We make teaching robots and sell them through dealers to colleges and transport research labs. They now ask for a three-wheel omni-directional robot platform that students can program and load with their own equipment.

1. Volume is 300 a year. Factory cost should stay below €600 each, with at most €25,000 of tooling.
2. We are a small sheet-metal shop with two assemblers and no welder.
3. It must travel in any direction without turning first, and spin on the spot. Fully loaded, it must do 0.5 m/s, and reach or stop from that speed within half a second.
4. It carries 15 kg on top, with the load's centre up to 80 mm above the top surface and within 15 mm of the middle.
5. It must fit a circle of 350 mm and a height of 260 mm, weigh no more than 6 kg, and clear the floor by at least 12 mm.
6. Customers mount a computer board on top with four M3 screws: one pair 73.7 mm apart, one pair 80 mm apart, the pairs 85.7 mm from each other on a common centreline. They also plug in boards with two 2.54 mm header rows, 48.26 mm apart.
7. The supply is 12 V. It must run for half an hour on a level floor and recharge within three hours, battery in place, from our dealers' charger: 1 A constant current, three-pin GX16 plug.
8. It must detect walls and furniture in three evenly spread directions, half a metre before contact.
9. Each wheel's travel must be measured in steps of 1 mm or finer.
10. One button, within reach, must cut power to all drives.
11. It is used on dry, flat indoor floors. A dealer must be able to change a wheel with one hand tool, without opening the body.

# The design

I allow 5.4 kg for the platform. With 15 kg on top that is 20.4 kg, or 200 N on three wheels: 67 N each at rest. Braking is worse. If the platform's own centre lies about 100 mm up and the load's at 311 mm, the whole centre is (5.4 × 100 + 15 × 311) / 20.4 = 255 mm high. Braking at 1.5 m/s² with the load 15 mm off centre then puts about 120 N on one wheel. That figure sizes the wheel, hub, shaft and bracket.

**Three drives inside one circle**

The wheel axes run radially, 120° apart. I could set the motors beside the wheels and drive by belt, but each wheel would then need its own shaft, bearings and pulleys. A coaxial gearmotor does it all, if it fits. The unit I choose is 85 mm long behind its mounting face. With its tail 12 mm from the centre, the face lies at radius 97 and the wheel's middle at 130. The outermost points are the rollers and the sensor eyes, at about 155 mm radius: a 310 mm circle.

The wheels are 100 mm in diameter. Under a full round deck they would push its underside from 19 mm to above 100 mm, and the platform would pass 310 mm in height. So the bottom deck is notched and the wheels stand in the notches. At deck level a wheel is 81 mm long and the notch 94 mm wide, which leaves 6 mm at each end.

Ramping at 1.5 m/s² takes 20.4 × 1.5 = 31 N, plus perhaps 6 N of rolling drag. In the weakest direction one wheel pulls fully and two at half force, each at 60° to the travel, so the total is 1.5 times one wheel's force. The motor has a constant of 14.1 mN m/A and a 64:1 planetary gearhead at 80 % efficiency. It gives 0.96 N m at its lasting 1.4 A and 1.68 N m at the 2.4 A limit that I set in the motor bridges. At 50 mm radius that is 19 N and 34 N a wheel, so 29 N lasting and 50 N for short pulls. The ramp fits within the short-time figure, and steady travel within the lasting one.

The wheel hangs on the gearhead's own two bearings, 13 mm apart. The outer row of rollers is 59.5 mm from the rear bearing, so the front one takes 120 × 59.5 / 13 = 550 N against a static rating of 950 N. An outboard bearing would add parts and diameter, and the cost target says no. With the load 15 mm off centre a wheel bears 78 N at rest, and the 6 mm shaft sees 78 × 46.5 / 21.2 = 171 MPa of reversing bending. Smooth C45 steel endures about 280 MPa, but the hub's edge and the shaft's flat are notches: the fatigue life there is to be worked out before release. The hardest stop raises it to 120 × 46.5 / 21.2 = 263 MPa, but for no more than about a quarter of a turn.

**A wheel without gaps**

Nine barrel rollers in one row leave nearly half the circle uncovered, and the platform would thump. I use two rows, 19 mm apart and staggered by 20°. Each roller keeps the true 50 mm radius over 20.4° of the wheel, so the rows just overlap.

Each row is two halves of glass-filled nylon that trap nine steel pins. Machining 3,600 such halves a year would swamp two people. Two injection moulds make them all, because the outer half serves either side and the inner half mates with a copy of itself. Six M4 screws close a wheel. The rubber rollers are moulded onto brass sleeves, which run on the pins with 0.1 mm play and 0.4 mm of end float.

A turned aluminium hub drives the wheel through two flats. A cap and one M6 screw hold it on, so a dealer needs only a 5 mm hexagon key.

**Getting 15 kg down past the wheels**

Three decks give a drive level, an electronics level and a free top. The wheels occupy three of the six places round the rim of the lower storey, so the lower frames stand between the wheels. The upper frames stand above the wheels, which leaves the front of the electronics level open for the button and the charging socket. The price is that the middle deck must carry the load sideways from one set of frames to the other.

Over each sensor, where no upper frame stands, a post of 7 mm hexagon aluminium holds up the top deck's rim. It stands 7 mm behind the lower frame's web, so the middle deck carries its load only that far. The front post is midway between the button and the charging socket and 25 mm from the lower frame's upper screws, so all of them stay within reach.

All decks are 2 mm aluminium. In steel, the two full discs alone would add 1.5 kg and break the mass limit. They are laser cut, and their rims and larger openings are broken by 0.3 mm for hands and cables. Middle and top deck are one part, the top one turned over. It has holes there that it doesn't use, but it saves a drawing and a stock item.

The six frames are identical 1.5 mm steel channels. Without a welder I can't weld nuts on, so ears fold in from the flanges and all eight M4 threads are drawn and tapped in the sheet itself, on a turret punch before folding. The motor brackets are 3 mm steel angles with clinch nuts, screwed from below. Those screw heads stand 3.1 mm below the deck and set the real floor clearance.

**Power, sensing and wiring**

A constant-current charger suits nickel-metal hydride, so ten AA cells give 12 V and 1.8 Ah. The pack is strapped down behind the front sensor, between the two front wheels. Three motors at their limit and the logic take 3 × 2.4 + 0.3 = 7.5 A, which sets the fuse. The latching button breaks the plus lead. The charging socket has its own branch with a diode, so its pins stay dead.

The controller drives the rear motor. A second board on stacking headers drives the other two and takes the leads of encoders and sensors, and the header rows pass through it for the customer's boards. Three ultrasonic pairs look out through the lower frames in rubber eyes. Motor and encoder leads rise through a 63 × 18 mm slot in the middle deck, the power and sensor leads through a 20 mm hole at the front. No cable crosses a moving joint.

**Building it**

The drives go onto the bottom deck first, then battery, lower frames and sensors. The middle deck is fitted out on the bench with the controller, the upper frames and the posts, and screwed down; then the second board is plugged on and the leads are connected. Wheels, upper plates and top deck follow. To replace the battery, the front lower frame comes off with its four deck screws, the upper two reached with a short driver.

**Check against the brief**

- Cost and tooling: not costed. The shared deck, the single frame design, two moulds for all wheel halves and the overhung wheels serve them. Before release, the €600 and €25,000 must be checked with quotes, the moulds for rollers and eyes and the assemblers' hours included.
- No welder: met; no joint is welded.
- Any direction and spinning: met; three driven omni wheels on radial axes 120° apart give both.
- Speed: met by calculation. 0.5 m/s needs 95 rpm at the fastest wheel, where the motor still gives about 0.96 N m; drag asks for about 0.2. The drag itself is to be tested.
- Starting and stopping: met by calculation, about 0.35 s of the 0.5 s allowed. The ramp of 1.5 m/s² alone takes 0.33 s, but close to full speed the motors give only 0.96 N m, which is (29 − 6) / 20.4 = 1.1 m/s².
- Payload: stability met by calculation, decks to be tested. Tipping starts at 9.81 × 49 / 255 = 1.9 m/s², so the ramp holds. But the motors could pull 2.9 m/s², so stability depends on the ramp. It is held by a motor processor of its own on the controller, which students can't reprogram: it alone commands the three motor bridges, and their programs only ask it for speeds. But its commands to the second board's two bridges, and the encoder signals, run through the header rows, where a customer's board could override them. The second board's sockets on these lines must be closed. Without a post, I estimate, the top deck's rim over a sensor would bear only about 3 kg. A load on three feet there, at 140 mm radius and 15 mm off centre, puts 5 × (1 + 2 × 15 / 140) = 6 kg on one of them, so the posts hold up this rim. Between post and frame about 105 mm of it stays free, which is to be tested with the same 6 kg. Between the frames the middle deck's rim sees about 25 × 80 / (51 × 2² / 6) = 59 MPa at rest, where the sheet yields at about 160. An off-centre load, a stop and the panel holes in this rim raise the stress, and are still to be worked in; the strength of the notched bottom deck and the sag of all three are to be tested.
- Size: met, 310 mm circle (limit 350) and 234 mm high over the screw heads (limit 260).
- Mass: met, about 4.9 kg against 6: decks 1.1, frames, plates, posts and brackets 1.3, gearmotors 0.7, wheels and hubs 1.0, battery 0.3, the rest 0.5. The 5.4 kg allowance covers it.
- Floor clearance: met, 15.9 mm under the screw heads (at least 12).
- Computer board: met, with 3.6 mm clearance holes in the top deck, in pairs 73.7 and 80 mm wide, 85.7 mm from each other; the M3 screws need nuts below.
- Plug-in boards: missed without extra parts. The header rows are there, but they stand 8.5 mm high and the encoder plugs between them 16.5 mm, so a customer's board needs tall riser headers. The left wheel's encoder lead also crosses the rear header row, just where a riser would stand. The platform must come with the risers, which have no pins over the closed sockets; the leads' way out from between the rows, and from it the risers' height, are to be worked out.
- Running time: to be tested. Half an hour allows 3.6 A on average; all motors at 1.4 A and the logic would empty the pack in 24 minutes.
- Charging: missed. The time is within the limit, about 2.2 h with a fifth allowed for losses. But nothing on the platform ends the charge, and a full pack can overheat and vent. The charging branch needs a cut-off worked by cell temperature, backed by a timer; its circuit, its switching temperature and the sensor's place on the pack are to be worked out.
- Obstacles: three directions met, range to be tested. There are blind sectors between the sensors.
- Wheel travel: met, 314 mm / 768 counts = 0.41 mm a step (limit 1). Hub play adds about 0.6 mm at the rim on reversal, and gear backlash comes on top.
- Stop button: met, reached from the front. It doesn't brake. The controller has no DC jack, because the button wouldn't interrupt an outside supply plugged in there; the brief doesn't ask for one.
- Wheel change: met, one screw.

The model that follows has neither the charge cut-off, the closed sockets nor the risers yet. I won't release it before all three are settled.

design.py (build123d, millimetres) builds the pieces and their assembly, and ends with product, the parts list, where each made piece names the folder of its shop programs. Its other words: bodies: what moves as one, the first standing still; joins: how the copies of a body hold; joints: a tree, each at 0 in the pose drawn; holds_by: the pair that keeps a setting, or hand, or load; couples: gears, screws, belts and cables; rolls: how it runs on the floor; cables: drawn only; order: each copy with the way it comes from, and how far; show: about six seconds of the product at work; along: threaded on before the wire is fixed; in_place: wound, tied or threaded where it sits; carries: the load of its use; yearly: how many are made in a year; spec: the ratings, loads, sizes and flows of such a product; drives: what moves each axis; tools: tool points with their payload; unit: two parts of one bought reducer or screw. Part 1 of 2:

FILE: design.py
"""Three-wheel omni robot platform: three decks, three driven double omni wheels, three sonars."""
from math import cos, pi, radians, sin, sqrt, tan

from build123d import *


# ---------------------------------------------------------------- sizes: chassis
DECK_D, DECK_T, CLEARANCE = 305, 2, 19
DECK_BREAK = 0.3  # on both faces, round the rim and every opening that a hand, cable or strap meets
WHEEL_BEARINGS = {"right": -30, "rear": 90, "left": 210}
SONAR_BEARINGS = (-90, 30, 150)
FRAME_W, FRAME_H, FRAME_DEPTH, FRAME_T, FRAME_BEND_R = 72, 103, 13, 1.5, 1
FRAME_FRONT = 143.5
WINDOW_W, WINDOW_H, WINDOW_R = 60, 68, 1
EAR_L, THREAD_COLLAR_H = 17.5, 1.3
EAR_RELIEF = 3.5  # a notch where two bends meet
DECK_SCREW_R, SPARE_HOLE_R, DECK_SCREW_PITCH = 136, 123, 50
POST_AF, POST_TAP_L = 7, 10
M3_CLEAR, M4_CLEAR, M6_CLEAR, CLINCH_HOLE = 3.4, 4.5, 6.6, 5.4
CABLE_HOLE_D, CABLE_HOLE_R = 20, 100
SLOT_L, SLOT_W, SLOT_Y = 63, 18, 54
PANEL_THREAD, PANEL_FLAT, PANEL_PLAY, PANEL_X, PANEL_Y = 16, 7.1, 0.2, 55, -123  # M16 x 1 button and GX16 socket
PC104_Y, PC104_PAIRS, PC104_HOLE = -19.3, {52: 73.7, -33.7: 80}, 3.6  # PC/104 pattern; both pairs are centred, so that a board fits either face of a deck
CONTROLLER_HOLES = [(40, 10.5), (40, -55.5), (-29.5, 9.5), (-38.5, -47.5)]
SPARE_BOARD_HOLE = (21, -34.5)
NOTCH_W, NOTCH_FLOOR, NOTCH_R = 94, 103, 4
PLATE_W, PLATE_H, PLATE_T, PLATE_CORNER = 63, 99, 2, 5
PLATE_SCREWS = (40, 84)
EYE_D, EYE_PITCH, EYE_Y = 19, 35, 7
MOUTH_W, MOUTH_H = 28, 7
SONAR_HOLES = (37, 41)

FLOOR_Z = CLEARANCE + DECK_T
MIDDLE_Z = FLOOR_Z + FRAME_H + DECK_T
TOP_Z = MIDDLE_Z + FRAME_H + DECK_T
LOWER_Z, UPPER_Z = FLOOR_Z + FRAME_H / 2, MIDDLE_Z + FRAME_H / 2
PANEL_HOLE_D = PANEL_THREAD + 2 * PANEL_PLAY
EAR_HOLE_DEPTH = FRAME_FRONT - DECK_SCREW_R

# ---------------------------------------------------------------- sizes: drive
BRACKET_W, BRACKET_T, BRACKET_BEND_R, BRACKET_FOOT, BRACKET_TOP, BRACKET_CORNER = 50, 3, 3, 52, 17, 3
BRACKET_SCREW_R, BRACKET_SCREW_PITCH = (56, 84), 34
MOTOR_FACE = 97
GEAR_D, GEAR_EARS, EAR_D, GEAR_FRONT_L, GEAR_PLATE_T, GEAR_RING_L, FLUTES = 30, 24, 7, 21, 1.5, 20, 28
PILOT_D, PILOT_L, PILOT_PLAY, GEAR_TAP_L = 14, 2.5, 0.3, 8
SHAFT_D, SHAFT_L, SHAFT_FLAT, SHAFT_FLAT_L = 6, 35, 2.5, 28
MOTOR_D, MOTOR_L, MOTOR_TAIL, GEARMOTOR_L = 23, 42, -76.5, 85
MOTOR_GRIP, MOTOR_LEAD, ROTOR_SHAFT_D, ROTOR_FLAT = 0.03, 0.5, 3, 1  # the can's press fit in the ring gear, and the flat that drives the pinion
PINION_D, PINION_L, PINION_SEAT, PINION_GRIP = 5, 4.5, MOTOR_L + 0.5, 0.003  # a light press on the ground shaft, which only keeps it on
GEAR_BEARING_D, GEAR_BEARING_W, GEAR_BEARING_Z = 19, 6, (-7, -20)  # 626 bearings, 950 N static
ENCODER_LINES, ENCODER_SOCKET_Y, ENCODER_TOP = 12, 12.5, 19
RATIO, WHEEL_RPM, VOLTS, FREE_RPM, FREE_AMPS, RATED_AMPS = 64, 120, 12, 8100, 0.075, 1.4
GEAR_EFFICIENCY, LIMIT_AMPS = 0.8, 2.4  # three planet stages; the bridges' current limit
COLLAR_D, COLLAR_L, SET_SCREW_Z, SET_SCREW_L = 20, 17.5, 5, 6
SPIGOT_D, SPIGOT_AF, SPIGOT_PLAY, FLAT_PLAY, SPIGOT_LEAD = 14, 10.6, 0.15, 0.05, 1.2
NOSE_D, NOSE_AF, NOSE_L, HUB_GAP, HUB_BORE_L = 10, 8.4, 2, 0.5, 29.5
CAP_D, CAP_T, CAP_BOSS_D, CAP_H = 27.4, 2, 14, 3.5
CAP_POCKET, CAP_POCKET_R = (NOSE_D + 0.2, NOSE_AF + 0.1), 2
HUB_SCREW_L, HUB_WASHER_D, HUB_WASHERS_T = 12, 12, 2.1

# ---------------------------------------------------------------- sizes: wheel
WHEEL_D, WHEEL_R, ROW_PITCH, ROLLERS = 100, 130, 19, 9
WHEEL_POSE = 29
ROLLER_D, ROLLER_L, ROLLER_EDGE, DISH_D, DISH_DEPTH = 19, 19, 0.8, 9, 0.6
SLEEVE_D, SLEEVE_L, SLEEVE_CHAMFER = 7, 20.2, 0.5
SLEEVE_BORE = 3.1
PIN_D, PIN_L, PIN_SEAT_D, PIN_SEAT_L, PIN_SEAT_LEAD = 3, 26, 3.05, 26.8, 0.5  # ISO 2338 pins, up to 0.5 over length
GAP_W, GAP_FLOOR, GAP_R = 20.6, 29.8, 3
SPOKE_TIP, SPOKE_R, HALF_T, DRAFT = 47.5, 1, 6, 1
RECESS_RIM, RECESS_DEPTH, RECESS_ROOT, PIP_R, PIP_D, PIP_DEPTH = 1.4, 1.6, 37, 43.3, 3.2, 0.15
DISC_D, DISC_STEP, EYE_BORE = 57, 0.4, 28
POCKET_R, POCKET_AF, POCKET_FLOOR, POCKETS = 23.5, (7.5, 7.3), 1.3, 6
GRIP_AF, GRIP_H, GRIP_LEAD, HEAD_ROOM = 6.9, 1.6, 0.8, 7.2  # the foot of each pocket grips an M4 nut by its corners, and clears a cap head
CORE_FLOOR, CORE_FILLET, CORE_BOSS_D, CORE_EYE_D, CORE_RIB = 3, 0.7, 9, 20, 2
FACE_GROOVE, FACE_PITS, FACE_CORING = (15.8, 17.8), {20.3: 2.2, 27: 3}, 3.5  # pits: radius and diameter
CORE_PIT_R, CORE_PIT_D, PIT_ANGLE = 25.5, 2.4, 15
DOWEL_D, DOWEL_PLAY, DOWEL_H, DOWEL_TAPER, KEY_D, KEY_H, BORE_LEAD = 3.4, 0.04, 2.5, 8, 2.8, 2, 0.5

AXLE_Z = WHEEL_D / 2
PIN_R = (WHEEL_D - ROLLER_D) / 2
STEP = 360 / ROLLERS
HUB_START = WHEEL_R - ROW_PITCH / 2 - COLLAR_L
HUB_SHOULDER = COLLAR_L + ROW_PITCH - HUB_GAP
HUB_L = HUB_SHOULDER + NOSE_L
BRACKET_RISE = AXLE_Z - FLOOR_Z

# ---------------------------------------------------------------- sizes: electrics
BEZEL_D, BEZEL_DOME, BEZEL_TUBE_D, BEZEL_H, BEZEL_MOUTH = 26, 3, 17, 7, 14
BEZEL_BEAD, BEZEL_TAIL = 0.4, 4.5
TRANSDUCER_D, TRANSDUCER_H, TRANSDUCER_LEGS = 16, 12, 10
BOARD_T, BOARD_R, BOARD_HOLE = 1.6, 1.5, 3.2
SONAR_BOARD, SONAR_SPACER = (-27, -26, 27, 10), 8
CONTROLLER_BOARD, CONTROLLER_SPACER = (-45, -63, 45, 17), 5
EXPANSION_BOARD, STACK_GAP = (-34, -43.5, 36, 8.8), 11.5
HEADER_PITCH, HEADER_H, HEADER_GRIP, TERMINAL_PITCH, XH_PITCH, VH_PITCH = 2.54, 8.5, 6, 5, 2.5, 3.96
HEADER_ROWS = (-41, 7.26)  # Arduino shield rows, 1.9 in apart
CELL_D, CELL_PITCH, CELL_COLUMNS, PACK_L, PACK_Y = 14.8, 14.3, 5, 51, -79.5
STRAP_W, STRAP_T, STRAP_X, STOW_Y, STOW_EDGE = 20, 1.5, 19, 13, 1
TIE_W, TIE_T = 2.5, 1
SPLICE_SIZE, SPLICE_WAYS, SPLICE_PITCH, SPLICE_X, SPLICE_Y = (30, 18.6, 8.4), 5, 5.6, 17, -45  # WAGO 221-415
PLUG_SIZE, FUSE_SIZE = (13, 40, 10), (13, 34, 10)
BUTTON_D, BUTTON_H, BUTTON_CAP_D, BUTTON_CAP_H, BUTTON_TRAVEL, BUTTON_DEPTH = 18, 6.5, 15, 9.5, 2.5, 25
SOCKET_FLANGE_D, SOCKET_H, SOCKET_DEPTH, LUG_L = 19, 7.5, 9, 6
TAB_SIZE, RECEPTACLE_SIZE, CUP_D, SHRINK_D, SHRINK_L, DIODE_D, DIODE_L = (2.8, 0.5), (4.6, 3.2, 18), 2.4, 4, 16, 6.2, 22
MESH_PITCH = 1.5

BEZEL_SEAT = TRANSDUCER_H - SONAR_SPACER - PLATE_T + 0.3
PACK_W, PACK_H = (CELL_COLUMNS - 1) * CELL_PITCH + CELL_D, CELL_PITCH + CELL_D
CONTROLLER_Z = MIDDLE_Z + CONTROLLER_SPACER
EXPANSION_Z = CONTROLLER_Z + BOARD_T + STACK_GAP
SONAR_SCREWS = [(side * SONAR_HOLES[0] / 2, -SONAR_HOLES[1] / 2) for side in (-1, 1)]


def row(count, pitch):
    return [(k - (count - 1) / 2) * pitch for k in range(count)]


# Each connector's pins: x, y and the hole in the board. Its front looks toward -y, the USB socket's toward +x.
PINS = {
    "Terminal 2": [(x, 0, 1.3) for x in row(2, TERMINAL_PITCH)],
    "Terminal 4": [(x, 0, 1.3) for x in row(4, TERMINAL_PITCH)],
    "USB socket": [(0, 0, 0.92), (0, -2.5, 0.92), (2, -2.5, 0.92), (2, 0, 0.92), (4.71, 4.77, 2.33), (4.71, -7.27, 2.33)],
    **{f"{kind} {n}": [(x, 0, 1) for x in row(n, HEADER_PITCH)] for kind in ("Header socket", "Stacking header") for n in (6, 8)},
    "Bus socket": [(x, 0, 0.95) for x in row(4, XH_PITCH)],
    "Sonar socket": [(x, 0, 0.95) for x in row(4, XH_PITCH)],
    "Encoder socket": [(x, 0, 1.09) for x in row(4, HEADER_PITCH)],
    "Supply socket": [(x, 0, 1.7) for x in row(2, VH_PITCH)],
    "Transducer": [(x, 0, 1) for x in row(2, TRANSDUCER_LEGS)],
}
HEADERS = {"J11": (6, -5.33, HEADER_ROWS[0], 0), "J12": (6, 12.45, HEADER_ROWS[0], 0), "J13": (8, 9.91, HEADER_ROWS[1], 180), "J14": (8, -11.93, HEADER_ROWS[1], 180)}
CONTROLLER_PARTS = {
    "J1": ("Terminal 2", 40.5, -33, 90), "J2": ("Terminal 4", 40.5, -12, 90), "J3": ("Terminal 2", -40.5, 9.5, -90),
    "J4": ("USB socket", -36.5, -6.25, 180), "J6": ("Supply socket", 30, 12.9, 180),
    **{ref: (f"Header socket {n}", *at) for ref, (n, *at) in HEADERS.items()},
}
EXPANSION_PARTS = {
    "J1": ("Supply socket", 28, 2.5, 0), "J2": ("Terminal 4", 31.5, -17, 90), "J3": ("Bus socket", 28.5, -35.5, 90),
    "J4": ("Terminal 2", -29.5, -37.5, -90), "J5": ("Terminal 2", -29.5, 2.5, -90),  # J5 stands back, clear of an XBee module (24.4 x 27.6) in the radio socket
    "J6": ("Encoder socket", 1, -32, -90), "J7": ("Encoder socket", 3, -1.5, -90), "J8": ("Encoder socket", 11, -1.5, -90),
    **{ref: (f"Stacking header {n}", *at) for ref, (n, *at) in HEADERS.items()},
}
SONAR_PARTS = {
    "J1": ("Sonar socket", -7, -20, 0), "J2": ("Sonar socket", 7, -20, 0),
    "LS1": ("Transducer", -EYE_PITCH / 2, 0, 0), "MK1": ("Transducer", EYE_PITCH / 2, 0, 0),
}

UP = (Align.CENTER, Align.CENTER, Align.MIN)
DOWN = (Align.CENTER, Align.CENTER, Align.MAX)
OVER = Rot(0, 180, 0)


def polar(radius, angle, across=0):
    a = radians(angle)
    return radius * cos(a) - across * sin(a), radius * sin(a) + across * cos(a)


def pairs(radii, bearings, pitch):
    return [polar(r, a, s) for a in bearings for r in radii for s in row(2, pitch)]


def turned(*points):
    """A half section (radius, z), ready to revolve about z."""
    with BuildSketch(Plane.XZ) as section:
        with BuildLine():
            Polyline(*points, close=True)
        make_face()
    return section.sketch


def hexagon(across_flats, rotation=0):
    with BuildSketch() as outline:
        RegularPolygon(across_flats / 2, 6, major_radius=False, rotation=rotation)
    return outline.sketch


# ---------------------------------------------------------------- decks, frames, plates
ALL_BEARINGS = (*WHEEL_BEARINGS.values(), *SONAR_BEARINGS)
STRAP_SLOTS = [(x, PACK_Y + y) for x in (-STRAP_X, STRAP_X) for y in row(2, PACK_L + STRAP_T)]


def open_edges(face):
    """The rim of a deck's face and all its openings but the screw holes."""
    return [wire for wire in face.wires() if wire.length > 2 * pi * M4_CLEAR]


def make_deck():
    """The middle deck; turned over, the top deck."""
    with BuildPart() as deck:
        with BuildSketch():
            Circle(DECK_D / 2)
            with Locations(*pairs((DECK_SCREW_R, SPARE_HOLE_R), ALL_BEARINGS, DECK_SCREW_PITCH)):
                Circle(M4_CLEAR / 2, mode=Mode.SUBTRACT)
            with Locations(*[(x, PC104_Y + y) for x, pitch in PC104_PAIRS.items() for y in row(2, pitch)]):
                Circle(PC104_HOLE / 2, mode=Mode.SUBTRACT)
            with Locations(*CONTROLLER_HOLES, SPARE_BOARD_HOLE):
                Circle(M3_CLEAR / 2, mode=Mode.SUBTRACT)
            with Locations(*[polar(DECK_SCREW_R, a) for a in SONAR_BEARINGS]):  # the posts
                Circle(M4_CLEAR / 2, mode=Mode.SUBTRACT)
            with Locations(*[polar(CABLE_HOLE_R, a) for a in SONAR_BEARINGS]):
                Circle(CABLE_HOLE_D / 2, mode=Mode.SUBTRACT)
            with Locations((0, SLOT_Y)):
                SlotOverall(SLOT_L, SLOT_W, mode=Mode.SUBTRACT)
            with Locations((-PANEL_X, PANEL_Y), (PANEL_X, PANEL_Y)):
                Circle(PANEL_HOLE_D / 2, mode=Mode.SUBTRACT)
            with Locations((PANEL_X + PANEL_FLAT + PANEL_PLAY, PANEL_Y)):  # the flat that keeps the socket from turning
                Rectangle(2, PANEL_HOLE_D, align=(Align.MIN, Align.CENTER))
        extrude(amount=DECK_T)
        chamfer([edge for face in deck.faces().filter_by(Axis.Z) for wire in open_edges(face) for edge in wire.edges()], DECK_BREAK)
    return deck.part


def make_bottom_deck():
    with BuildPart() as deck:
        with BuildSketch() as plan:
            Circle(DECK_D / 2)
            with PolarLocations(NOTCH_FLOOR, 3, WHEEL_BEARINGS["right"]):
                Rectangle(DECK_D / 2, NOTCH_W, align=(Align.MIN, Align.CENTER), mode=Mode.SUBTRACT)
            fillet([v for v in plan.vertices() if abs(v.Y) > 1], NOTCH_R)
            with Locations(*pairs((DECK_SCREW_R, SPARE_HOLE_R), SONAR_BEARINGS, DECK_SCREW_PITCH), *pairs(BRACKET_SCREW_R, WHEEL_BEARINGS.values(), BRACKET_SCREW_PITCH)):
                Circle(M4_CLEAR / 2, mode=Mode.SUBTRACT)
            with Locations(*STRAP_SLOTS):
                RectangleRounded(STRAP_W + 0.4, 2 * STRAP_T, 0.5, mode=Mode.SUBTRACT)
        extrude(amount=DECK_T)
        chamfer([edge for face in deck.faces().filter_by(Axis.Z) for wire in open_edges(face) for edge in wire.edges()], DECK_BREAK)
    return deck.part


FRAME_THREADS = [Pos(x, y, 0) for y in row(2, PLATE_SCREWS[1]) for x in row(2, PLATE_SCREWS[0])]
EAR_THREADS = [Pos(x, end * FRAME_H / 2, -EAR_HOLE_DEPTH) * Rot(-90 * end, 0, 0) for end in (-1, 1) for x in row(2, DECK_SCREW_PITCH)]


def make_frame():
    """A channel with a window, its front on z = 0. An ear folds in from each end of its flanges; all eight M4 threads lie in drawn collars."""
    outer = FRAME_BEND_R + FRAME_T
    with BuildPart() as frame:
        with BuildSketch(Plane.XZ) as channel:
            Rectangle(FRAME_W, FRAME_DEPTH, align=(Align.CENTER, Align.MAX))
            fillet(channel.vertices().group_by(Axis.Y)[-1], outer)
            with Locations((0, -FRAME_T)):
                RectangleRounded(FRAME_W - 2 * FRAME_T, 2 * FRAME_DEPTH, FRAME_BEND_R, align=(Align.CENTER, Align.MAX), mode=Mode.SUBTRACT)
        extrude(amount=FRAME_H / 2 - EAR_RELIEF, both=True)
        Box(FRAME_W - 2 * outer, FRAME_H, FRAME_T, align=DOWN)
        with BuildSketch(Plane.XY.offset(-outer)):
            RectangleRounded(FRAME_W, FRAME_H, outer)
            RectangleRounded(FRAME_W - 2 * FRAME_T, FRAME_H - 2 * FRAME_T, FRAME_BEND_R, mode=Mode.SUBTRACT)
            Rectangle(FRAME_W - 2 * EAR_L, FRAME_H, mode=Mode.SUBTRACT)
        extrude(amount=outer - FRAME_DEPTH)
        with BuildSketch():
            RectangleRounded(WINDOW_W, WINDOW_H, WINDOW_R)
        extrude(amount=-FRAME_T, mode=Mode.SUBTRACT)
        with Locations(*FRAME_THREADS, *EAR_THREADS):
            Cylinder((4 + FRAME_T) / 2, FRAME_T + THREAD_COLLAR_H, align=DOWN)
            Cylinder(2, FRAME_T + THREAD_COLLAR_H, align=DOWN, mode=Mode.SUBTRACT)
    return frame.part


def make_post():
    """Holds up the top deck's rim over a sonar, where no upper frame stands; tapped M4 at both ends."""
    with BuildPart() as post:
        extrude(hexagon(POST_AF), FRAME_H)
        for end, align in ((0, UP), (FRAME_H, DOWN)):
            with Locations((0, 0, end)):
                Cylinder(2, POST_TAP_L, align=align, mode=Mode.SUBTRACT)
    return post.part


def make_face_plate():
    with BuildPart() as plate:
        with BuildSketch() as plan:
            Rectangle(PLATE_W, PLATE_H)
            chamfer(plan.vertices(), PLATE_CORNER)
            fillet(plan.vertices(), 1.5)
            with GridLocations(*PLATE_SCREWS, 2, 2):
                Circle(M4_CLEAR / 2, mode=Mode.SUBTRACT)
            with Locations((0, EYE_Y)):
                with GridLocations(EYE_PITCH, 0, 2, 1):
                    Circle(EYE_D / 2, mode=Mode.SUBTRACT)
                with GridLocations(*SONAR_HOLES, 2, 2):
                    Circle(M3_CLEAR / 2, mode=Mode.SUBTRACT)
                with Locations((0, -SONAR_HOLES[1] / 2)):
                    Rectangle(MOUTH_W, MOUTH_H, mode=Mode.SUBTRACT)
        extrude(amount=PLATE_T)
    return plate.part


def make_bezel():
    """A rubber eye that snaps into the face plate and holds a transducer clear of the metal."""
    with BuildPart() as bezel:
        with BuildSketch(Plane.XZ):
            with BuildLine():
                Polyline((BEZEL_TUBE_D / 2, BEZEL_DOME), (BEZEL_TUBE_D / 2 - 0.1, BEZEL_H - 0.4), (BEZEL_TUBE_D / 2 - 0.5, BEZEL_H), (BEZEL_MOUTH / 2, BEZEL_H), (BEZEL_MOUTH / 2 - 0.5, BEZEL_SEAT),
                         (TRANSDUCER_D / 2, BEZEL_SEAT), (TRANSDUCER_D / 2, 0.3 - BEZEL_TAIL), (TRANSDUCER_D / 2 + 0.3, -BEZEL_TAIL), (EYE_D / 2 - 0.3, -BEZEL_TAIL),
                         (EYE_D / 2 + BEZEL_BEAD, -PLATE_T - 0.7), (EYE_D / 2 + BEZEL_BEAD, -PLATE_T - 0.2), (EYE_D / 2, -PLATE_T - 0.2), (EYE_D / 2, 0), (BEZEL_D / 2, 0), (BEZEL_D / 2, 0.8))
                RadiusArc((BEZEL_D / 2, 0.8), (BEZEL_TUBE_D / 2, BEZEL_DOME), -9)
            make_face()
        revolve(axis=Axis.Z)
    return bezel.part


# ---------------------------------------------------------------- drive
def make_motor_bracket():
    """An L; the gearhead seats on z = 0, its axis is z."""
    with BuildPart() as bracket:
        with BuildSketch(Plane.YZ) as section:
            Polygon((BRACKET_TOP, 0), (BRACKET_TOP, BRACKET_T), (-BRACKET_RISE, BRACKET_T), (-BRACKET_RISE, BRACKET_T - BRACKET_FOOT), (BRACKET_T - BRACKET_RISE, BRACKET_T - BRACKET_FOOT), (BRACKET_T - BRACKET_RISE, 0), align=None)
            fillet(section.vertices().sort_by_distance((BRACKET_T - BRACKET_RISE, 0, 0))[0], BRACKET_BEND_R)
            fillet(section.vertices().sort_by_distance((-BRACKET_RISE, BRACKET_T, 0))[0], BRACKET_BEND_R + BRACKET_T)
        extrude(amount=BRACKET_W / 2, both=True)
        fillet(bracket.edges().filter_by(Axis.Z).group_by(Axis.Y)[-1] + bracket.edges().filter_by(Axis.Y).group_by(Axis.Z)[0], BRACKET_CORNER)
        with BuildSketch():
            Circle((PILOT_D + PILOT_PLAY) / 2)
            with GridLocations(GEAR_EARS, GEAR_EARS, 2, 2):
                Circle(M3_CLEAR / 2)
        extrude(amount=BRACKET_T, mode=Mode.SUBTRACT)
        with BuildSketch(Plane.XZ.offset(BRACKET_RISE)):
            with Locations(*[(x, r - MOTOR_FACE) for r in BRACKET_SCREW_R for x in row(2, BRACKET_SCREW_PITCH)]):
                Circle(CLINCH_HOLE / 2)
        extrude(amount=-BRACKET_T, mode=Mode.SUBTRACT)
    return bracket.part


def gearhead_outline(more=0):
    with BuildSketch() as outline:
        Circle(GEAR_D / 2 + more)
        for angle in (45, -45):
            SlotCenterToCenter(GEAR_EARS * sqrt(2), EAR_D + 2 * more, rotation=angle)
    return outline.sketch


def make_gearhead_housing():
    with BuildPart() as housing:
        extrude(gearhead_outline(), -GEAR_FRONT_L)
        Cylinder(PILOT_D / 2, PILOT_L, align=UP)
        chamfer(housing.edges().group_by(Axis.Z)[-1], 0.4)
        with GridLocations(GEAR_EARS, GEAR_EARS, 2, 2):
            Cylinder(1.5, GEAR_TAP_L, align=DOWN, mode=Mode.SUBTRACT)
        front, rear = GEAR_BEARING_Z
        seat = GEAR_BEARING_D / 2
        revolve(turned((0, PILOT_L), (3.5, PILOT_L), (3.5, front + GEAR_BEARING_W), (seat, front + GEAR_BEARING_W), (seat, front), (seat - 1, front), (seat - 1, rear + GEAR_BEARING_W),
                       (seat, rear + GEAR_BEARING_W), (seat, rear), (12.5, rear), (12.5, -GEAR_FRONT_L), (0, -GEAR_FRONT_L)), Axis.Z, mode=Mode.SUBTRACT)
    return housing.part


def make_gearhead_bearing():
    with BuildPart() as bearing:
        Cylinder(GEAR_BEARING_D / 2, GEAR_BEARING_W, align=UP)
        Cylinder(SHAFT_D / 2 + 0.01, GEAR_BEARING_W, align=UP, mode=Mode.SUBTRACT)
        for z in (0, GEAR_BEARING_W - 0.3):
            revolve(turned((4.8, z), (8, z), (8, z + 0.3), (4.8, z + 0.3)), Axis.Z, mode=Mode.SUBTRACT)
    return bearing.part


def make_gearhead_plate():
    with BuildPart() as plate:
        extrude(gearhead_outline(0.3), -GEAR_PLATE_T)
        Cylinder(12.5, GEAR_PLATE_T, align=DOWN, mode=Mode.SUBTRACT)
    return plate.part


def make_ring_gear():
    """The fluted ring of the three planet stages, with the motor's seat at its back."""
    seat, bore = MOTOR_TAIL + MOTOR_L + GEAR_FRONT_L + GEAR_PLATE_T, (MOTOR_D - MOTOR_GRIP) / 2
    with BuildPart() as ring:
        with BuildSketch():
            Circle(GEAR_D / 2)
            with PolarLocations(GEAR_D / 2 + 0.3, FLUTES):
                Circle(1, mode=Mode.SUBTRACT)
        extrude(amount=-GEAR_RING_L)
        extrude(gearhead_outline(), -3)
        revolve(turned((0, 0), (12.5, 0), (12.5, seat + 1), (3, seat + 1), (3, seat), (bore, seat), (bore, MOTOR_LEAD - GEAR_RING_L), (bore + MOTOR_LEAD, -GEAR_RING_L), (0, -GEAR_RING_L)), Axis.Z, mode=Mode.SUBTRACT)
    return ring.part


def make_sun_pinion():
    with BuildPart() as pinion:
        Cylinder(PINION_D / 2, PINION_L, align=UP)
        with BuildSketch():
            Circle((ROTOR_SHAFT_D - PINION_GRIP) / 2)
            with Locations((0, ROTOR_FLAT)):
                Rectangle(ROTOR_SHAFT_D, ROTOR_SHAFT_D, align=(Align.CENTER, Align.MAX), mode=Mode.INTERSECT)
        extrude(amount=PINION_L, mode=Mode.SUBTRACT)
        chamfer(pinion.faces().sort_by(Axis.Z)[0].inner_wires()[0].edges(), 0.3)
    return pinion.part


def make_output_shaft():
    rear, end = GEAR_BEARING_Z[1], MOTOR_TAIL + MOTOR_L + 1.5
    with BuildPart() as shaft:
        revolve(turned((0, SHAFT_L), (SHAFT_D / 2 - 0.4, SHAFT_L), (SHAFT_D / 2, SHAFT_L - 0.4), (SHAFT_D / 2, rear), (4, rear), (4, rear - 0.5), (12, rear - 0.5), (12, end), (2.8, end), (2.8, end + 4), (0, end + 4)), Axis.Z)
        with Locations((0, SHAFT_FLAT, SHAFT_L)):
            Box(SHAFT_D, SHAFT_D, SHAFT_FLAT_L, align=(Align.CENTER, Align.MIN, Align.MAX), mode=Mode.SUBTRACT)
    return shaft.part


def make_motor_can():
    """Steel can, brush cap and the fixed inner magnet; z = 0 is its tail."""
    with BuildPart() as can:
        Cylinder(MOTOR_D / 2, MOTOR_L, align=UP)
        revolve(turned((1.53, 0), (1.53, 3), (4, 3), (4, 6), (10.2, 6), (10.2, MOTOR_L - 2), (7.9, MOTOR_L - 2), (7.9, 9.5), (1.53, 9.5), (1.53, MOTOR_L), (0, MOTOR_L), (0, 0)), Axis.Z, mode=Mode.SUBTRACT)
    return can.part


def make_motor_rotor():
    """Shaft with its flat, commutator, bell winding and slotted encoder disc."""
    r, nose = ROTOR_SHAFT_D / 2, PINION_SEAT + PINION_L
    with BuildPart() as rotor:
        revolve(turned((0, -7), (r, -7), (r, 3.3), (3, 3.3), (3, 6.8), (9.9, 6.8), (9.9, MOTOR_L - 3), (8.2, MOTOR_L - 3), (8.2, 9), (r, 9), (r, nose), (0, nose)), Axis.Z)
        with Locations((0, ROTOR_FLAT, PINION_SEAT)):
            Box(ROTOR_SHAFT_D, ROTOR_SHAFT_D, PINION_L, align=(Align.CENTER, Align.MIN, Align.MIN), mode=Mode.SUBTRACT)
        with BuildSketch(Plane.XY.offset(-5.5)):
            Circle(8)
            with PolarLocations(6.2, ENCODER_LINES):
                Rectangle(2.4, 1.6, mode=Mode.SUBTRACT)
        extrude(amount=0.6)
    return rotor.part


def make_encoder():
    """Board on the motor's tail with the light fork, and a keyed socket each for the encoder's ribbon and the motor's pair."""
    depth = GEARMOTOR_L + MOTOR_TAIL
    with BuildPart() as encoder:
        with BuildSketch():
            Circle(MOTOR_D / 2)
            Rectangle(14, ENCODER_TOP, align=(Align.CENTER, Align.MIN))
            Circle(2.5, mode=Mode.SUBTRACT)
        extrude(amount=-BOARD_T)
        with Locations((0, -7.5, 0)):
            Box(6, 6, depth, align=DOWN, mode=Mode.ADD)
        with Locations((0, -6.5, -5.2)):
            Box(6, 4.4, 2, mode=Mode.SUBTRACT)
        for kind, at in TAIL_SOCKETS.items():
            with Locations(at):
                add(shroud(kind))
    return encoder.part


def make_hub():
    """Collar with two set screws, a spigot whose two flats drive the wheel, and a nose tapped M6 whose two flats key the cap."""
    spigot = (SPIGOT_D - SPIGOT_PLAY) / 2
    with BuildPart() as hub:
        revolve(turned((SHAFT_D / 2 + 0.4, 0), (COLLAR_D / 2 - 0.5, 0), (COLLAR_D / 2, 0.5), (COLLAR_D / 2, COLLAR_L - 0.3), (COLLAR_D / 2 - 0.3, COLLAR_L), (spigot, COLLAR_L), (spigot, HUB_SHOULDER - SPIGOT_LEAD),
                       (NOSE_D / 2, HUB_SHOULDER), (NOSE_D / 2, HUB_L - 0.4), (NOSE_D / 2 - 0.4, HUB_L), (SHAFT_D / 2, HUB_L), (SHAFT_D / 2, 0.4)), Axis.Z)
        for across, start in ((SPIGOT_AF - FLAT_PLAY, COLLAR_L), (NOSE_AF, HUB_SHOULDER)):
            with Locations((0, 0, start)):
                with GridLocations(0, across + SPIGOT_D, 1, 2):
                    Box(SPIGOT_D, SPIGOT_D, HUB_L, align=UP, mode=Mode.SUBTRACT)
        with Locations(*[Location((0, 0, SET_SCREW_Z), turn) for turn in ((-90, 0, 0), (0, 90, 0))]):
            Cylinder(2, COLLAR_D, align=UP, mode=Mode.SUBTRACT)
    return hub.part


def make_hub_cap():
    with BuildPart() as cap:
        revolve(turned((M6_CLEAR / 2, 0), (CAP_D / 2, 0), (CAP_D / 2, CAP_T - 0.3), (CAP_D / 2 - 0.3, CAP_T), (CAP_BOSS_D / 2, CAP_T), (CAP_BOSS_D / 2, CAP_H - 0.3), (CAP_BOSS_D / 2 - 0.3, CAP_H),
                       (M6_CLEAR / 2, CAP_H)), Axis.Z)
        with BuildSketch():
            RectangleRounded(*CAP_POCKET, CAP_POCKET_R)
        extrude(amount=NOSE_L, mode=Mode.SUBTRACT)
        chamfer(cap.faces().sort_by(Axis.Z)[0].inner_wires()[0].edges(), 0.3)
    return cap.part


# ---------------------------------------------------------------- wheel
def drafted(outline, height, angle, radius=0):
    """A prism on z = 0 that narrows upward; with a negative angle it widens. The radius rounds its narrow end."""
    with BuildPart() as prism:
        extrude(outline, height, dir=(0, 0, 1))
        draft(prism.faces().sort_by(Axis.Z)[1:-1], Plane.XY, angle)
        if radius:
            fillet(prism.faces().sort_by(Axis.Z)[-1 if angle > 0 else 0].edges(), radius)
    return prism.part


def wheel_blank():
    """Half a row: nine wedge spokes with sunk faces, standing on the plane of the pins. One spoke lies on +x."""
    with BuildPart() as blank:
        with BuildSketch() as plan:
            RegularPolygon(SPOKE_TIP, ROLLERS, major_radius=False, rotation=STEP / 2)
            with PolarLocations(GAP_FLOOR, ROLLERS, STEP / 2):
                RectangleRounded(WHEEL_D / 2, GAP_W, GAP_R, align=(Align.MIN, Align.CENTER), mode=Mode.SUBTRACT)
            fillet([v for v in plan.vertices() if Vector(v).length > PIN_R], SPOKE_R)
        add(drafted(plan.sketch, HALF_T, DRAFT))
        chamfer(blank.faces().sort_by(Axis.Z)[-1].edges(), 0.4)
        wide = lambda r: r * tan(radians(STEP / 2)) - (GAP_W / 2 + RECESS_RIM) / cos(radians(STEP / 2))
        tip = SPOKE_TIP - RECESS_RIM
        with BuildSketch() as recess:
            Polygon((RECESS_ROOT, -wide(RECESS_ROOT)), (tip, -wide(tip)), (tip, wide(tip)), (RECESS_ROOT, wide(RECESS_ROOT)), align=None)
            fillet(recess.vertices(), 0.8)
        with Locations((0, 0, HALF_T)):
            with PolarLocations(0, ROLLERS):
                add(drafted(recess.sketch, RECESS_DEPTH, 10, 0.4), rotation=(180, 0, 0), mode=Mode.SUBTRACT)
            with PolarLocations(PIP_R, ROLLERS):
                Cylinder(PIP_D / 2, RECESS_DEPTH + PIP_DEPTH, align=DOWN, mode=Mode.SUBTRACT)
    return blank.part


def pin_seats():
    """Their coned ends lead a pin in as it is laid."""
    r, half = PIN_SEAT_D / 2, PIN_SEAT_L / 2
    with BuildPart() as seat:
        revolve(turned((0, -half - PIN_SEAT_LEAD), (r - PIN_SEAT_LEAD, -half - PIN_SEAT_LEAD), (r, -half), (r, half), (r - PIN_SEAT_LEAD, half + PIN_SEAT_LEAD), (0, half + PIN_SEAT_LEAD)), Axis.Z)
    with BuildPart() as seats:
        with PolarLocations(PIN_R, ROLLERS, STEP / 2):
            add(seat.part, rotation=(90, 0, 0))
    return seats.part


def drafted_hole(diameter, depth):
    """A cored hole that opens upward."""
    with BuildPart() as hole:
        Cone(diameter / 2, diameter / 2 + depth * tan(radians(DRAFT / 2)), depth, align=UP)
    return hole.part


def nut_pocket(across, rotation):
    """A hexagon that narrows to a press fit at its foot."""
    with BuildPart() as pocket:
        with BuildSketch():
            add(hexagon(GRIP_AF, rotation))
        with BuildSketch(Plane.XY.offset(GRIP_H)):
            add(hexagon(GRIP_AF, rotation))
        with BuildSketch(Plane.XY.offset(GRIP_H + GRIP_LEAD)):
            add(hexagon(across, rotation))
        with BuildSketch(Plane.XY.offset(HALF_T)):
            add(hexagon(across + (HALF_T - GRIP_H - GRIP_LEAD) * tan(radians(DRAFT)), rotation))
        loft(ruled=True)
        Cylinder(HEAD_ROOM / 2, GRIP_H + GRIP_LEAD, align=UP)
    return pocket.part


def bore_outline(more=0):
    with BuildSketch() as outline:
        Circle(SPIGOT_D / 2 + more)
        Rectangle(2 * SPIGOT_D, SPIGOT_AF + 2 * more, mode=Mode.INTERSECT)
    return outline.sketch


def bore_mouth():
    """The lead-in of a core's bore, the same at both ends."""
    return drafted(bore_outline(BORE_LEAD), BORE_LEAD, 45)


def make_wheel_face():
    """The outer half of a row, with the nut pockets."""
    lean = tan(radians(DRAFT))
    with BuildPart() as face:
        add(wheel_blank())
        with Locations((0, 0, HALF_T - DISC_STEP)):
            Cone(DISC_D / 2 - DISC_STEP, DISC_D / 2, DISC_STEP, align=UP, mode=Mode.SUBTRACT)
        add(drafted_hole(EYE_BORE, HALF_T), mode=Mode.SUBTRACT)
        for k, across in enumerate(POCKET_AF):
            pocket = nut_pocket(across, 30 - 30 * k)
            with PolarLocations(POCKET_R, POCKETS, 30 * k):
                add(drafted_hole(M4_CLEAR, HALF_T), mode=Mode.SUBTRACT)
                with Locations((0, 0, POCKET_FLOOR)):
                    add(pocket, mode=Mode.SUBTRACT)
        inner, outer = FACE_GROOVE
        revolve(turned((inner, 0), (outer, 0), (outer - FACE_CORING * lean, FACE_CORING), (inner + FACE_CORING * lean, FACE_CORING)), Axis.Z, mode=Mode.SUBTRACT)
        for radius, pit in FACE_PITS.items():
            with PolarLocations(radius, 2 * POCKETS, PIT_ANGLE):
                Cone(pit / 2, pit / 2 - FACE_CORING * lean, FACE_CORING, align=UP, mode=Mode.SUBTRACT)
        add(pin_seats(), mode=Mode.SUBTRACT)
    return face.part


def make_wheel_core():
    """The inner half of a row. Two cores meet back to back, each one's tapered dowel in the other's socket, which lines up their bores and staggers the rows.
    Three keys enter the pits of a wheel face, and let it close only where the screw holes line up."""
    top, dowel_tip = ROW_PITCH / 2, DOWEL_D / 2 - DOWEL_H * tan(radians(DOWEL_TAPER))
    dowel, *pits = [polar(CORE_PIT_R, PIT_ANGLE + k * 180 / POCKETS) for k in range(2 * POCKETS)]
    with BuildPart() as core:
        add(wheel_blank())
        with Locations((0, 0, HALF_T)):
            Cone(DISC_D / 2, DISC_D / 2 - (top - HALF_T) * tan(radians(DRAFT)), top - HALF_T, align=UP)
        fillet([e for e in core.edges().filter_by(GeomType.CIRCLE).filter_by_position(Axis.Z, HALF_T, HALF_T) if abs(e.radius - DISC_D / 2) < 0.01], CORE_FILLET)
        with BuildSketch() as coring:
            Circle(POCKET_R - 1)
            Circle(CORE_EYE_D / 2, mode=Mode.SUBTRACT)
            with PolarLocations(POCKET_R, 2 * POCKETS):
                Circle(CORE_BOSS_D / 2, mode=Mode.SUBTRACT)
            with PolarLocations(0, POCKETS):
                Rectangle(POCKET_R, CORE_RIB, align=(Align.MIN, Align.CENTER), mode=Mode.SUBTRACT)
            fillet(coring.vertices(), 0.8)
        with Locations((0, 0, CORE_FLOOR)):
            add([drafted(room, top, -DRAFT, CORE_FILLET) for room in coring.faces()], mode=Mode.SUBTRACT)
            with Locations(*pits):
                add(drafted_hole(CORE_PIT_D, top), mode=Mode.SUBTRACT)
        with Locations((*dowel, top)):
            Cone((DOWEL_D - DOWEL_PLAY) / 2, dowel_tip - DOWEL_PLAY / 2, DOWEL_H, align=UP)
        chamfer(core.edges().group_by(Axis.Z)[-1], 0.3)
        with Locations((*dowel, top - CORE_FLOOR)):  # the pit under the dowel is cored from the other side
            add(drafted_hole(CORE_PIT_D, top - CORE_FLOOR), rotation=(180, 0, 0), mode=Mode.SUBTRACT)
        with Locations((-dowel[0], dowel[1], top)):
            Cone(dowel_tip, DOWEL_D / 2, DOWEL_H, align=DOWN, mode=Mode.SUBTRACT)
        with PolarLocations(max(FACE_PITS), 3, PIT_ANGLE + 360 / POCKETS):
            Cone(KEY_D / 2 - 0.3, KEY_D / 2, KEY_H, align=DOWN)
        with PolarLocations(POCKET_R, 2 * POCKETS):
            add(drafted_hole(M4_CLEAR, top), mode=Mode.SUBTRACT)
        extrude(bore_outline(), top, mode=Mode.SUBTRACT)
        add(bore_mouth(), mode=Mode.SUBTRACT)
        with Locations((0, 0, top)):
            add(bore_mouth(), rotation=(180, 0, 0), mode=Mode.SUBTRACT)
        add(pin_seats(), mode=Mode.SUBTRACT)
    return core.part


def make_roller():
    """A barrel whose outline is the wheel's own circle."""
    end, half = sqrt((WHEEL_D / 2) ** 2 - (ROLLER_L / 2) ** 2) - PIN_R, ROLLER_L / 2
    with BuildPart() as roller:
        with BuildSketch(Plane.XZ) as section:
            with BuildLine():
                ThreePointArc((end, -half), (ROLLER_D / 2, 0), (end, half))
                Polyline((end, half), (DISH_D / 2, half), (DISH_D / 2 - DISH_DEPTH, half - DISH_DEPTH), (SLEEVE_D / 2, half - DISH_DEPTH),
                         (SLEEVE_D / 2, DISH_DEPTH - half), (DISH_D / 2 - DISH_DEPTH, DISH_DEPTH - half), (DISH_D / 2, -half), (end, -half))
            make_face()
            fillet(section.vertices().group_by(Axis.X)[-1], ROLLER_EDGE)
        revolve(axis=Axis.Z)
    return roller.part


def make_roller_sleeve():
    """Its ends stand proud of the rubber as thrust rings, and their chamfers lead it in between two spokes."""
    with BuildPart() as sleeve:
        Cylinder(SLEEVE_D / 2, SLEEVE_L)
        chamfer(sleeve.edges().filter_by(GeomType.CIRCLE), SLEEVE_CHAMFER)
        Cylinder(SLEEVE_BORE / 2, SLEEVE_L, mode=Mode.SUBTRACT)
    return sleeve.part


# ---------------------------------------------------------------- boards
def pins_of(part):
    kind, x, y, angle = part
    return [(x + polar(u, angle, v)[0], y + polar(u, angle, v)[1], hole) for u, v, hole in PINS[kind]]


def bare_board(outline, screws, parts):
    x0, y0, x1, y1 = outline
    with BuildPart() as board:
        with BuildSketch():
            with Locations(((x0 + x1) / 2, (y0 + y1) / 2)):
                RectangleRounded(x1 - x0, y1 - y0, BOARD_R)
            holes = [(*at, BOARD_HOLE) for at in screws] + [pin for part in parts.values() for pin in pins_of(part)]
            for size in sorted({d for *_, d in holes}):
                with Locations(*[(x, y) for x, y, d in holes if d == size]):
                    Circle(size / 2, mode=Mode.SUBTRACT)
        extrude(amount=BOARD_T)
    return board.part


def make_controller_board():
    return bare_board(CONTROLLER_BOARD, CONTROLLER_HOLES, CONTROLLER_PARTS)


def make_expansion_board():
    return bare_board(EXPANSION_BOARD, [], EXPANSION_PARTS)


def make_sonar_board():
    return bare_board(SONAR_BOARD, SONAR_SCREWS, SONAR_PARTS)


# ---------------------------------------------------------------- bought connectors, standing on z = 0
def legs(kind, length=3):
    with BuildPart() as pins:
        for x, y, hole in PINS[kind]:
            with Locations((x, y)):
                Cylinder(hole / 2 - 0.15, length, align=DOWN)
    return pins.part


TERMINAL_H, TERMINAL_ENTRY, TERMINAL_DEPTH = 10.5, 3.5, 7.8


def make_terminal(ways):
    half = TERMINAL_DEPTH / 2
    with BuildPart() as block:
        with BuildSketch(Plane.YZ):
            Polygon((-half, 0), (half, 0), (half, 6), (2.8, TERMINAL_H), (-2.4, TERMINAL_H), (-half, 6.5), align=None)
        extrude(amount=ways * TERMINAL_PITCH / 2, both=True)
        with Locations(*[(x, 0) for x in row(ways, TERMINAL_PITCH)]):
            with Locations((0, -half, TERMINAL_ENTRY)):
                Box(3.2, 8, 3.6, mode=Mode.SUBTRACT)
            with Locations((0, 0.2, TERMINAL_H)):
                Cylinder(1.9, 2, align=DOWN, mode=Mode.SUBTRACT)
                Box(0.7, 3.4, 2.7, align=DOWN, mode=Mode.SUBTRACT)
        add(legs(f"Terminal {ways}"))
    return block.part


def make_usb_socket():
    with BuildPart() as socket:
        with Locations((6.75, -1.25, 0)):
            Box(16.5, 12, 11, align=UP)
        with BuildSketch(Plane.YZ.offset(15)) as mouth:  # USB type B
            with Locations((-1.25, 5.7)):
                Rectangle(8.5, 7.8)
                chamfer(mouth.vertices().group_by(Axis.Y)[-1], 1.5)
                Rectangle(5.6, 3.2, mode=Mode.SUBTRACT)
        extrude(amount=-8.5, mode=Mode.SUBTRACT)
        add(legs("USB socket"))
    return socket.part


def make_header(ways, tail):
    with BuildPart() as header:
        Box(ways * HEADER_PITCH, 2.5, HEADER_H, align=UP)
        with Locations(*[(x, 0, HEADER_H) for x in row(ways, HEADER_PITCH)]):
            Cylinder(0.35 - PLUG_GRIP / 2, HEADER_GRIP, align=DOWN, mode=Mode.SUBTRACT)
            Box(1.3, 1.3, 0.6, align=DOWN, mode=Mode.SUBTRACT)
        add(legs(f"Header socket {ways}", tail))
    return header.part


# Shrouded sockets and their keyed plugs: outside (x, y, z), the shroud's floor, and the plug's length.
SHROUDS = {"Sonar socket": ((12.4, 5.7, 7), 2, 7.5), "Bus socket": ((12.4, 6, 7), 2, 7.5), "Encoder socket": ((12.6, 5.2, 11.5), 2.5, 14), "Supply socket": ((7.9, 7.4, 9), 3, 11)}
SHROUD_WALL, KEY_W, PLUG_GRIP = 0.8, 2, 0.04
LYING = Pos(0, -0.6, 3) * Rot(90, 0, 0)

TAIL_SOCKETS = {"Sonar socket": Pos(0, ENCODER_SOCKET_Y, -BOARD_T - SHROUDS["Sonar socket"][0][1] / 2) * Rot(-90, 0, 0),
                "Supply socket": Pos(0, ENCODER_SOCKET_Y, SHROUDS["Supply socket"][0][1] / 2) * Rot(-90, 0, 180)}  # JST XH and VH, mouths up


def shroud(kind):
    (x, y, z), floor, _ = SHROUDS[kind]
    with BuildPart() as body:
        Box(x, y, z, align=UP)
        with Locations((0, 0, floor)):
            Box(x - 2 * SHROUD_WALL, y - 2 * SHROUD_WALL, z, align=UP, mode=Mode.SUBTRACT)
            Box(KEY_W + 0.2, y, z, align=(Align.CENTER, Align.MIN, Align.MIN), mode=Mode.SUBTRACT)
    return body.part


def make_socket(kind):
    with BuildPart() as socket:
        with Locations(LYING if kind == "Bus socket" else Location()):
            add(shroud(kind))
        if kind == "Bus socket":
            with Locations((0, 1, 0)):
                Box(SHROUDS[kind][0][0], 3.2, 3.5, align=UP)
        add(legs(kind))
    return socket.part


def make_plug(kind):
    (x, y, _), _, length = SHROUDS[kind]
    with BuildPart() as plug:
        Box(x - 2 * SHROUD_WALL + PLUG_GRIP, y - 2 * SHROUD_WALL + PLUG_GRIP, length, align=UP)
        Box(KEY_W, y / 2, length, align=(Align.CENTER, Align.MIN, Align.MIN))
        with Locations(*[(u, 0, length) for u, *_ in PINS[kind]]):
            Box(1.9, 1.9, 1, align=DOWN, mode=Mode.SUBTRACT)
    return plug.part


def make_transducer():
    with BuildPart() as can:
        Cylinder(TRANSDUCER_D / 2, TRANSDUCER_H, align=UP)
        chamfer(can.edges().group_by(Axis.Z)[-1], 0.4)
        revolve(turned((0, TRANSDUCER_H - 2), (3.5, TRANSDUCER_H - 0.8), (3.5, TRANSDUCER_H - 2.5), (6.3, TRANSDUCER_H - 2.5), (6.3, TRANSDUCER_H - 0.3), (0, TRANSDUCER_H - 0.3)), Axis.Z, mode=Mode.SUBTRACT)
        with BuildSketch(Plane.XY.offset(TRANSDUCER_H)):
            with Locations(*[(x, y) for x in row(8, MESH_PITCH) for y in row(8, MESH_PITCH) if sqrt(x * x + y * y) < 5.4]):
                Rectangle(MESH_PITCH - 0.3, MESH_PITCH - 0.3)
        extrude(amount=-0.3, mode=Mode.SUBTRACT)
        add(legs("Transducer"))
    return can.part


# ---------------------------------------------------------------- supply
def make_battery():
    """Ten AA cells in two layers, in a shrink sleeve."""
    with BuildPart() as pack:
        with BuildSketch(Plane.XZ) as section:
            with Locations((0, PACK_H / 2)):
                with GridLocations(CELL_PITCH, CELL_PITCH, CELL_COLUMNS, 2):
                    Circle(CELL_D / 2)
                RectangleRounded(PACK_W - 3, PACK_H - 3, CELL_D / 2)
        extrude(amount=PACK_L / 2, both=True)
    return pack.part


def make_battery_strap():
    wide, _, high = PLUG_SIZE
    with BuildPart() as strap:
        with BuildSketch(Plane.YZ):
            hump = [(STOW_Y + u, PACK_H + high - v) for u, v in ((wide / 2, STOW_EDGE), (wide / 2 - STOW_EDGE, 0), (STOW_EDGE - wide / 2, 0), (-wide / 2, STOW_EDGE))]
            inside = Polygon((-PACK_L / 2, -DECK_T), (PACK_L / 2, -DECK_T), (PACK_L / 2, PACK_H), *hump, (-PACK_L / 2, PACK_H), align=None)
            offset(amount=STRAP_T)
            add(inside, mode=Mode.SUBTRACT)
        extrude(amount=STRAP_W / 2, both=True)
    return strap.part


def make_tie(length, width, radius):
    """A cable tie drawn round length x width, with its head at the front right."""
    with BuildPart() as tie:
        with BuildSketch():
            RectangleRounded(length + 2 * TIE_T, width + 2 * TIE_T, radius + TIE_T)
            RectangleRounded(length, width, radius, mode=Mode.SUBTRACT)
        extrude(amount=TIE_W / 2, both=True)
        with Locations((length / 2 - radius - 1, -width / 2 - 0.2, 0)):
            Box(5, 4, 4.8, align=(Align.CENTER, Align.MAX, Align.CENTER))
        with Locations((length / 2 - radius - 1, -width / 2 - 4.2, 0)):
            Box(1.4, 4, 2.7, mode=Mode.SUBTRACT)
    return tie.part


def make_splice():
    """A lever connector; its wires enter from -y."""
    x, y, z = SPLICE_SIZE
    with BuildPart() as splice:
        Box(x, y, z - 1, align=UP)
        fillet(splice.edges().filter_by(Axis.Y), 1)
        with GridLocations(SPLICE_PITCH, 0, SPLICE_WAYS, 1):
            with Locations((0, -2, z - 1)):
                Box(SPLICE_PITCH - 1, y - 4, 1, align=UP)
            with Locations((0, -y / 2, z / 2 - 0.5)):
                Cylinder(2, 12, rotation=(90, 0, 0), mode=Mode.SUBTRACT)
    return splice.part


def make_battery_plug():
    x, y, z = PLUG_SIZE
    with BuildPart() as plug:
        Box(x, y, z, align=UP)
        chamfer(plug.edges().filter_by(Axis.Y), STOW_EDGE)
        with Locations((0, 4.5 - y / 2, z)):
            Box(4, 7, 2, align=UP)
        with Locations(*[(u, v, z / 2) for u in row(2, 6) for v in row(2, y)]):
            Box(4.4, 4, 4.4, mode=Mode.SUBTRACT)
    return plug.part


def make_fuse_holder():
    x, y, z = FUSE_SIZE
    with BuildPart() as holder:
        Box(x, y - 14, z, align=UP)
        chamfer(holder.edges().filter_by(Axis.Y), STOW_EDGE)
        with Locations((0, 0, z / 2)):
            Cylinder(3.5, y, rotation=(90, 0, 0))
    return holder.part


BUTTON_TABS = {name: Pos(x, y, -BUTTON_DEPTH) * Rot(0, 0, angle) for name, (x, y, angle) in {"common": (-4, -1, 90), "closer": (4, -1, 90), "lamp": (0, 4.5, 0)}.items()}
SOCKET_PINS = {"plus": polar(3.2, -30), "minus": polar(3.2, 210), "spare": polar(3.2, 90)}


def make_button_body():
    with BuildPart() as body:
        revolve(turned((0, -BUTTON_DEPTH), (7.5, -BUTTON_DEPTH), (7.5, -12), (8, -12), (8, 0), (BUTTON_D / 2, 0), (BUTTON_D / 2 - 0.3, BUTTON_H - 0.4), (BUTTON_D / 2 - 0.7, BUTTON_H),
                       (BUTTON_CAP_D / 2 + 0.1, BUTTON_H), (BUTTON_CAP_D / 2 + 0.1, 1), (3.1, 1), (3.1, -9), (0, -9)), Axis.Z)
        with Locations(Rot(0, 0, -40) * Pos(0, -7, 0.5 - BUTTON_DEPTH)):  # the catch of the contact block
            Box(4, 1.6, 6, align=UP)
        with Locations(*BUTTON_TABS.values()):
            Box(*TAB_SIZE, LUG_L, align=DOWN)
    return body.part


def make_receptacle():
    """A push-on receptacle for a 2.8 x 0.5 tab, in its insulating sleeve."""
    x, y, z = RECEPTACLE_SIZE
    with BuildPart() as receptacle:
        Box(x, y, z, align=DOWN)
        fillet(receptacle.edges().filter_by(Axis.Z), 1)
        Box(*[size - PLUG_GRIP for size in TAB_SIZE], LUG_L + 1, align=DOWN, mode=Mode.SUBTRACT)
    return receptacle.part


def make_sleeved_joint(diameter, length):
    """Heat-shrink over a solder cup, and over what is soldered into it."""
    cup = CUP_D / 2 + 0.02
    with BuildPart() as joint:
        revolve(turned((cup, 0), (SHRINK_D / 2, 0), (SHRINK_D / 2, -LUG_L - 1), (diameter / 2, -LUG_L - 3), (diameter / 2, 3 - length), (1.6, -length), (0, -length), (0, -LUG_L), (cup, -LUG_L)), Axis.Z)
    return joint.part


def make_button_cap():
    with BuildPart() as cap:
        revolve(turned((0, -5), (3, -5), (3, 1 + BUTTON_TRAVEL), (BUTTON_CAP_D / 2, 1 + BUTTON_TRAVEL), (BUTTON_CAP_D / 2, BUTTON_CAP_H), (0, BUTTON_CAP_H)), Axis.Z)
        fillet(cap.edges().group_by(Axis.Z)[-1], 0.6)
    return cap.part


def make_charging_socket():
    """GX16 panel socket: a threaded, flanged shell with a key and a flat."""
    crests = [(r, 1.5 + k + z) for k in range(5) for r, z in ((7.5, 0.1), (8, 0.6))]
    with BuildPart() as shell:
        revolve(turned((6.3, -SOCKET_DEPTH), (8, -SOCKET_DEPTH), (8, 0), (SOCKET_FLANGE_D / 2, 0), (SOCKET_FLANGE_D / 2, 1.2), (SOCKET_FLANGE_D / 2 - 0.3, 1.5), (7.5, 1.5), *crests, (7.5, 6.6), (7.4, SOCKET_H), (6.3, SOCKET_H)), Axis.Z)
        with Locations((PANEL_FLAT, 0, 0)):
            Box(3, 16, SOCKET_DEPTH, align=(Align.MIN, Align.CENTER, Align.MAX), mode=Mode.SUBTRACT)
        with Locations((0, 6.3, 1)):
            Cylinder(1, SOCKET_H - 1, align=UP)
    return shell.part


def make_socket_insert():
    with BuildPart() as insert:
        with Locations((0, 0, 1)):
            Cylinder(6.3, SOCKET_DEPTH + 1, align=DOWN)
        with Locations(*[(x, y, -SOCKET_DEPTH - LUG_L) for x, y in SOCKET_PINS.values()]):
            Cylinder(CUP_D / 2, SOCKET_DEPTH + LUG_L + SOCKET_H - 1.5, align=UP)
    return insert.part


# ---------------------------------------------------------------- fasteners
def shank(d, length):
    return turned((0, 0), (d / 2, 0), (d / 2, 0.12 * d - length), (0.38 * d, -length), (0, -length))


def make_pan_screw(d, length):
    head, high = {3: (5.6, 2.4), 4: (8, 3.1)}[d]
    with BuildPart() as screw:
        Cylinder(head / 2, high, align=UP)
        fillet(screw.edges().group_by(Axis.Z)[-1], 0.55 * high)
        revolve(shank(d, length), Axis.Z)
        with BuildSketch(Plane.XY.offset(high)):
            Rectangle(1.05 * d, 0.25 * d)
            Rectangle(0.25 * d, 1.05 * d)
        extrude(amount=-0.55 * high, mode=Mode.SUBTRACT)
    return screw.part


def make_cap_screw(d, length):
    head, key = {4: (7, 3), 6: (10, 5)}[d]
    with BuildPart() as screw:
        Cylinder(head / 2, d, align=UP)
        chamfer(screw.edges().group_by(Axis.Z)[-1], 0.085 * d)
        revolve(shank(d, length), Axis.Z)
        extrude(Pos(0, 0, d) * hexagon(key), -0.55 * d, mode=Mode.SUBTRACT)
    return screw.part


def make_hub_screw():
    """A knurled cap screw whose plain washer and spring washer, drawn pressed flat, are captive; z = 0 bears on the work."""
    with BuildPart() as screw:
        with Locations((0, 0, HUB_WASHERS_T)):
            add(make_cap_screw(6, HUB_SCREW_L))
            with PolarLocations(5, 36):
                Box(0.35, 0.35, 5, rotation=(0, 0, 45), align=UP, mode=Mode.SUBTRACT)
        Cylinder(HUB_WASHER_D / 2, 1.6, align=UP)
        Cylinder(HUB_WASHER_D / 2 - 0.6, HUB_WASHERS_T, align=UP)
    return screw.part


def make_set_screw():
    with BuildPart() as screw:
        revolve(shank(4, SET_SCREW_L), Axis.Z)
        extrude(hexagon(2), -2.3, mode=Mode.SUBTRACT)
    return screw.part


def make_nut(d, across, high):
    corner = across / sqrt(3)
    with BuildPart() as nut:
        extrude(hexagon(across), high)
        revolve(turned((d / 2, 0), (across / 2, 0), (corner + 0.1, 0.4), (corner + 0.1, high - 0.4), (across / 2, high), (d / 2, high)), Axis.Z, mode=Mode.INTERSECT)
    return nut.part


def make_clinch_nut():
    with BuildPart() as nut:
        revolve(turned((2, -0.9), (CLINCH_HOLE / 2, -0.9), (CLINCH_HOLE / 2, 0), (3.95, 0), (3.95, 2), (2, 2)), Axis.Z)
    return nut.part


def make_roller_pin():
    with BuildPart() as pin:
        Cylinder(PIN_D / 2, PIN_L, align=UP)
        chamfer(pin.edges().filter_by(GeomType.CIRCLE), 0.3)
    return pin.part


def make_spacer(length, stud):
    with BuildPart() as spacer:
        extrude(hexagon(5), length)
        if stud:
            revolve(shank(3, stud), Axis.Z)
        with Locations((0, 0, length)):
            Cylinder(1.5, length - 1 if stud else length, align=DOWN, mode=Mode.SUBTRACT)
    return spacer.part


# ---------------------------------------------------------------- places
def station(bearing, height, radius=0):
    """At that bearing, height and radius: z outward, y up, x to the right."""
    return Rot(0, 0, bearing) * Plane((radius, 0, height), x_dir=(0, 1, 0), z_dir=(1, 0, 0)).location


def on_boards(name):
    """The places of all connectors of that kind."""
    boards = [(Pos(0, 0, CONTROLLER_Z), CONTROLLER_PARTS), (Pos(0, 0, EXPANSION_Z), EXPANSION_PARTS), *[(at, SONAR_PARTS) for at in sonars]]
    return [at * Pos(x, y, 0) * (OVER if kind == "Transducer" else Pos(0, 0, BOARD_T)) * Rot(0, 0, angle) for at, parts in boards for kind, x, y, angle in parts.values() if kind == name]


def plugged(kind):
    return [at * (LYING if kind == "Bus socket" else Location()) * Pos(0, 0, SHROUDS[kind][1]) for at in on_boards(kind)]


def grid(x, y):
    return [(u, v) for v in row(2, y) for u in row(2, x)]
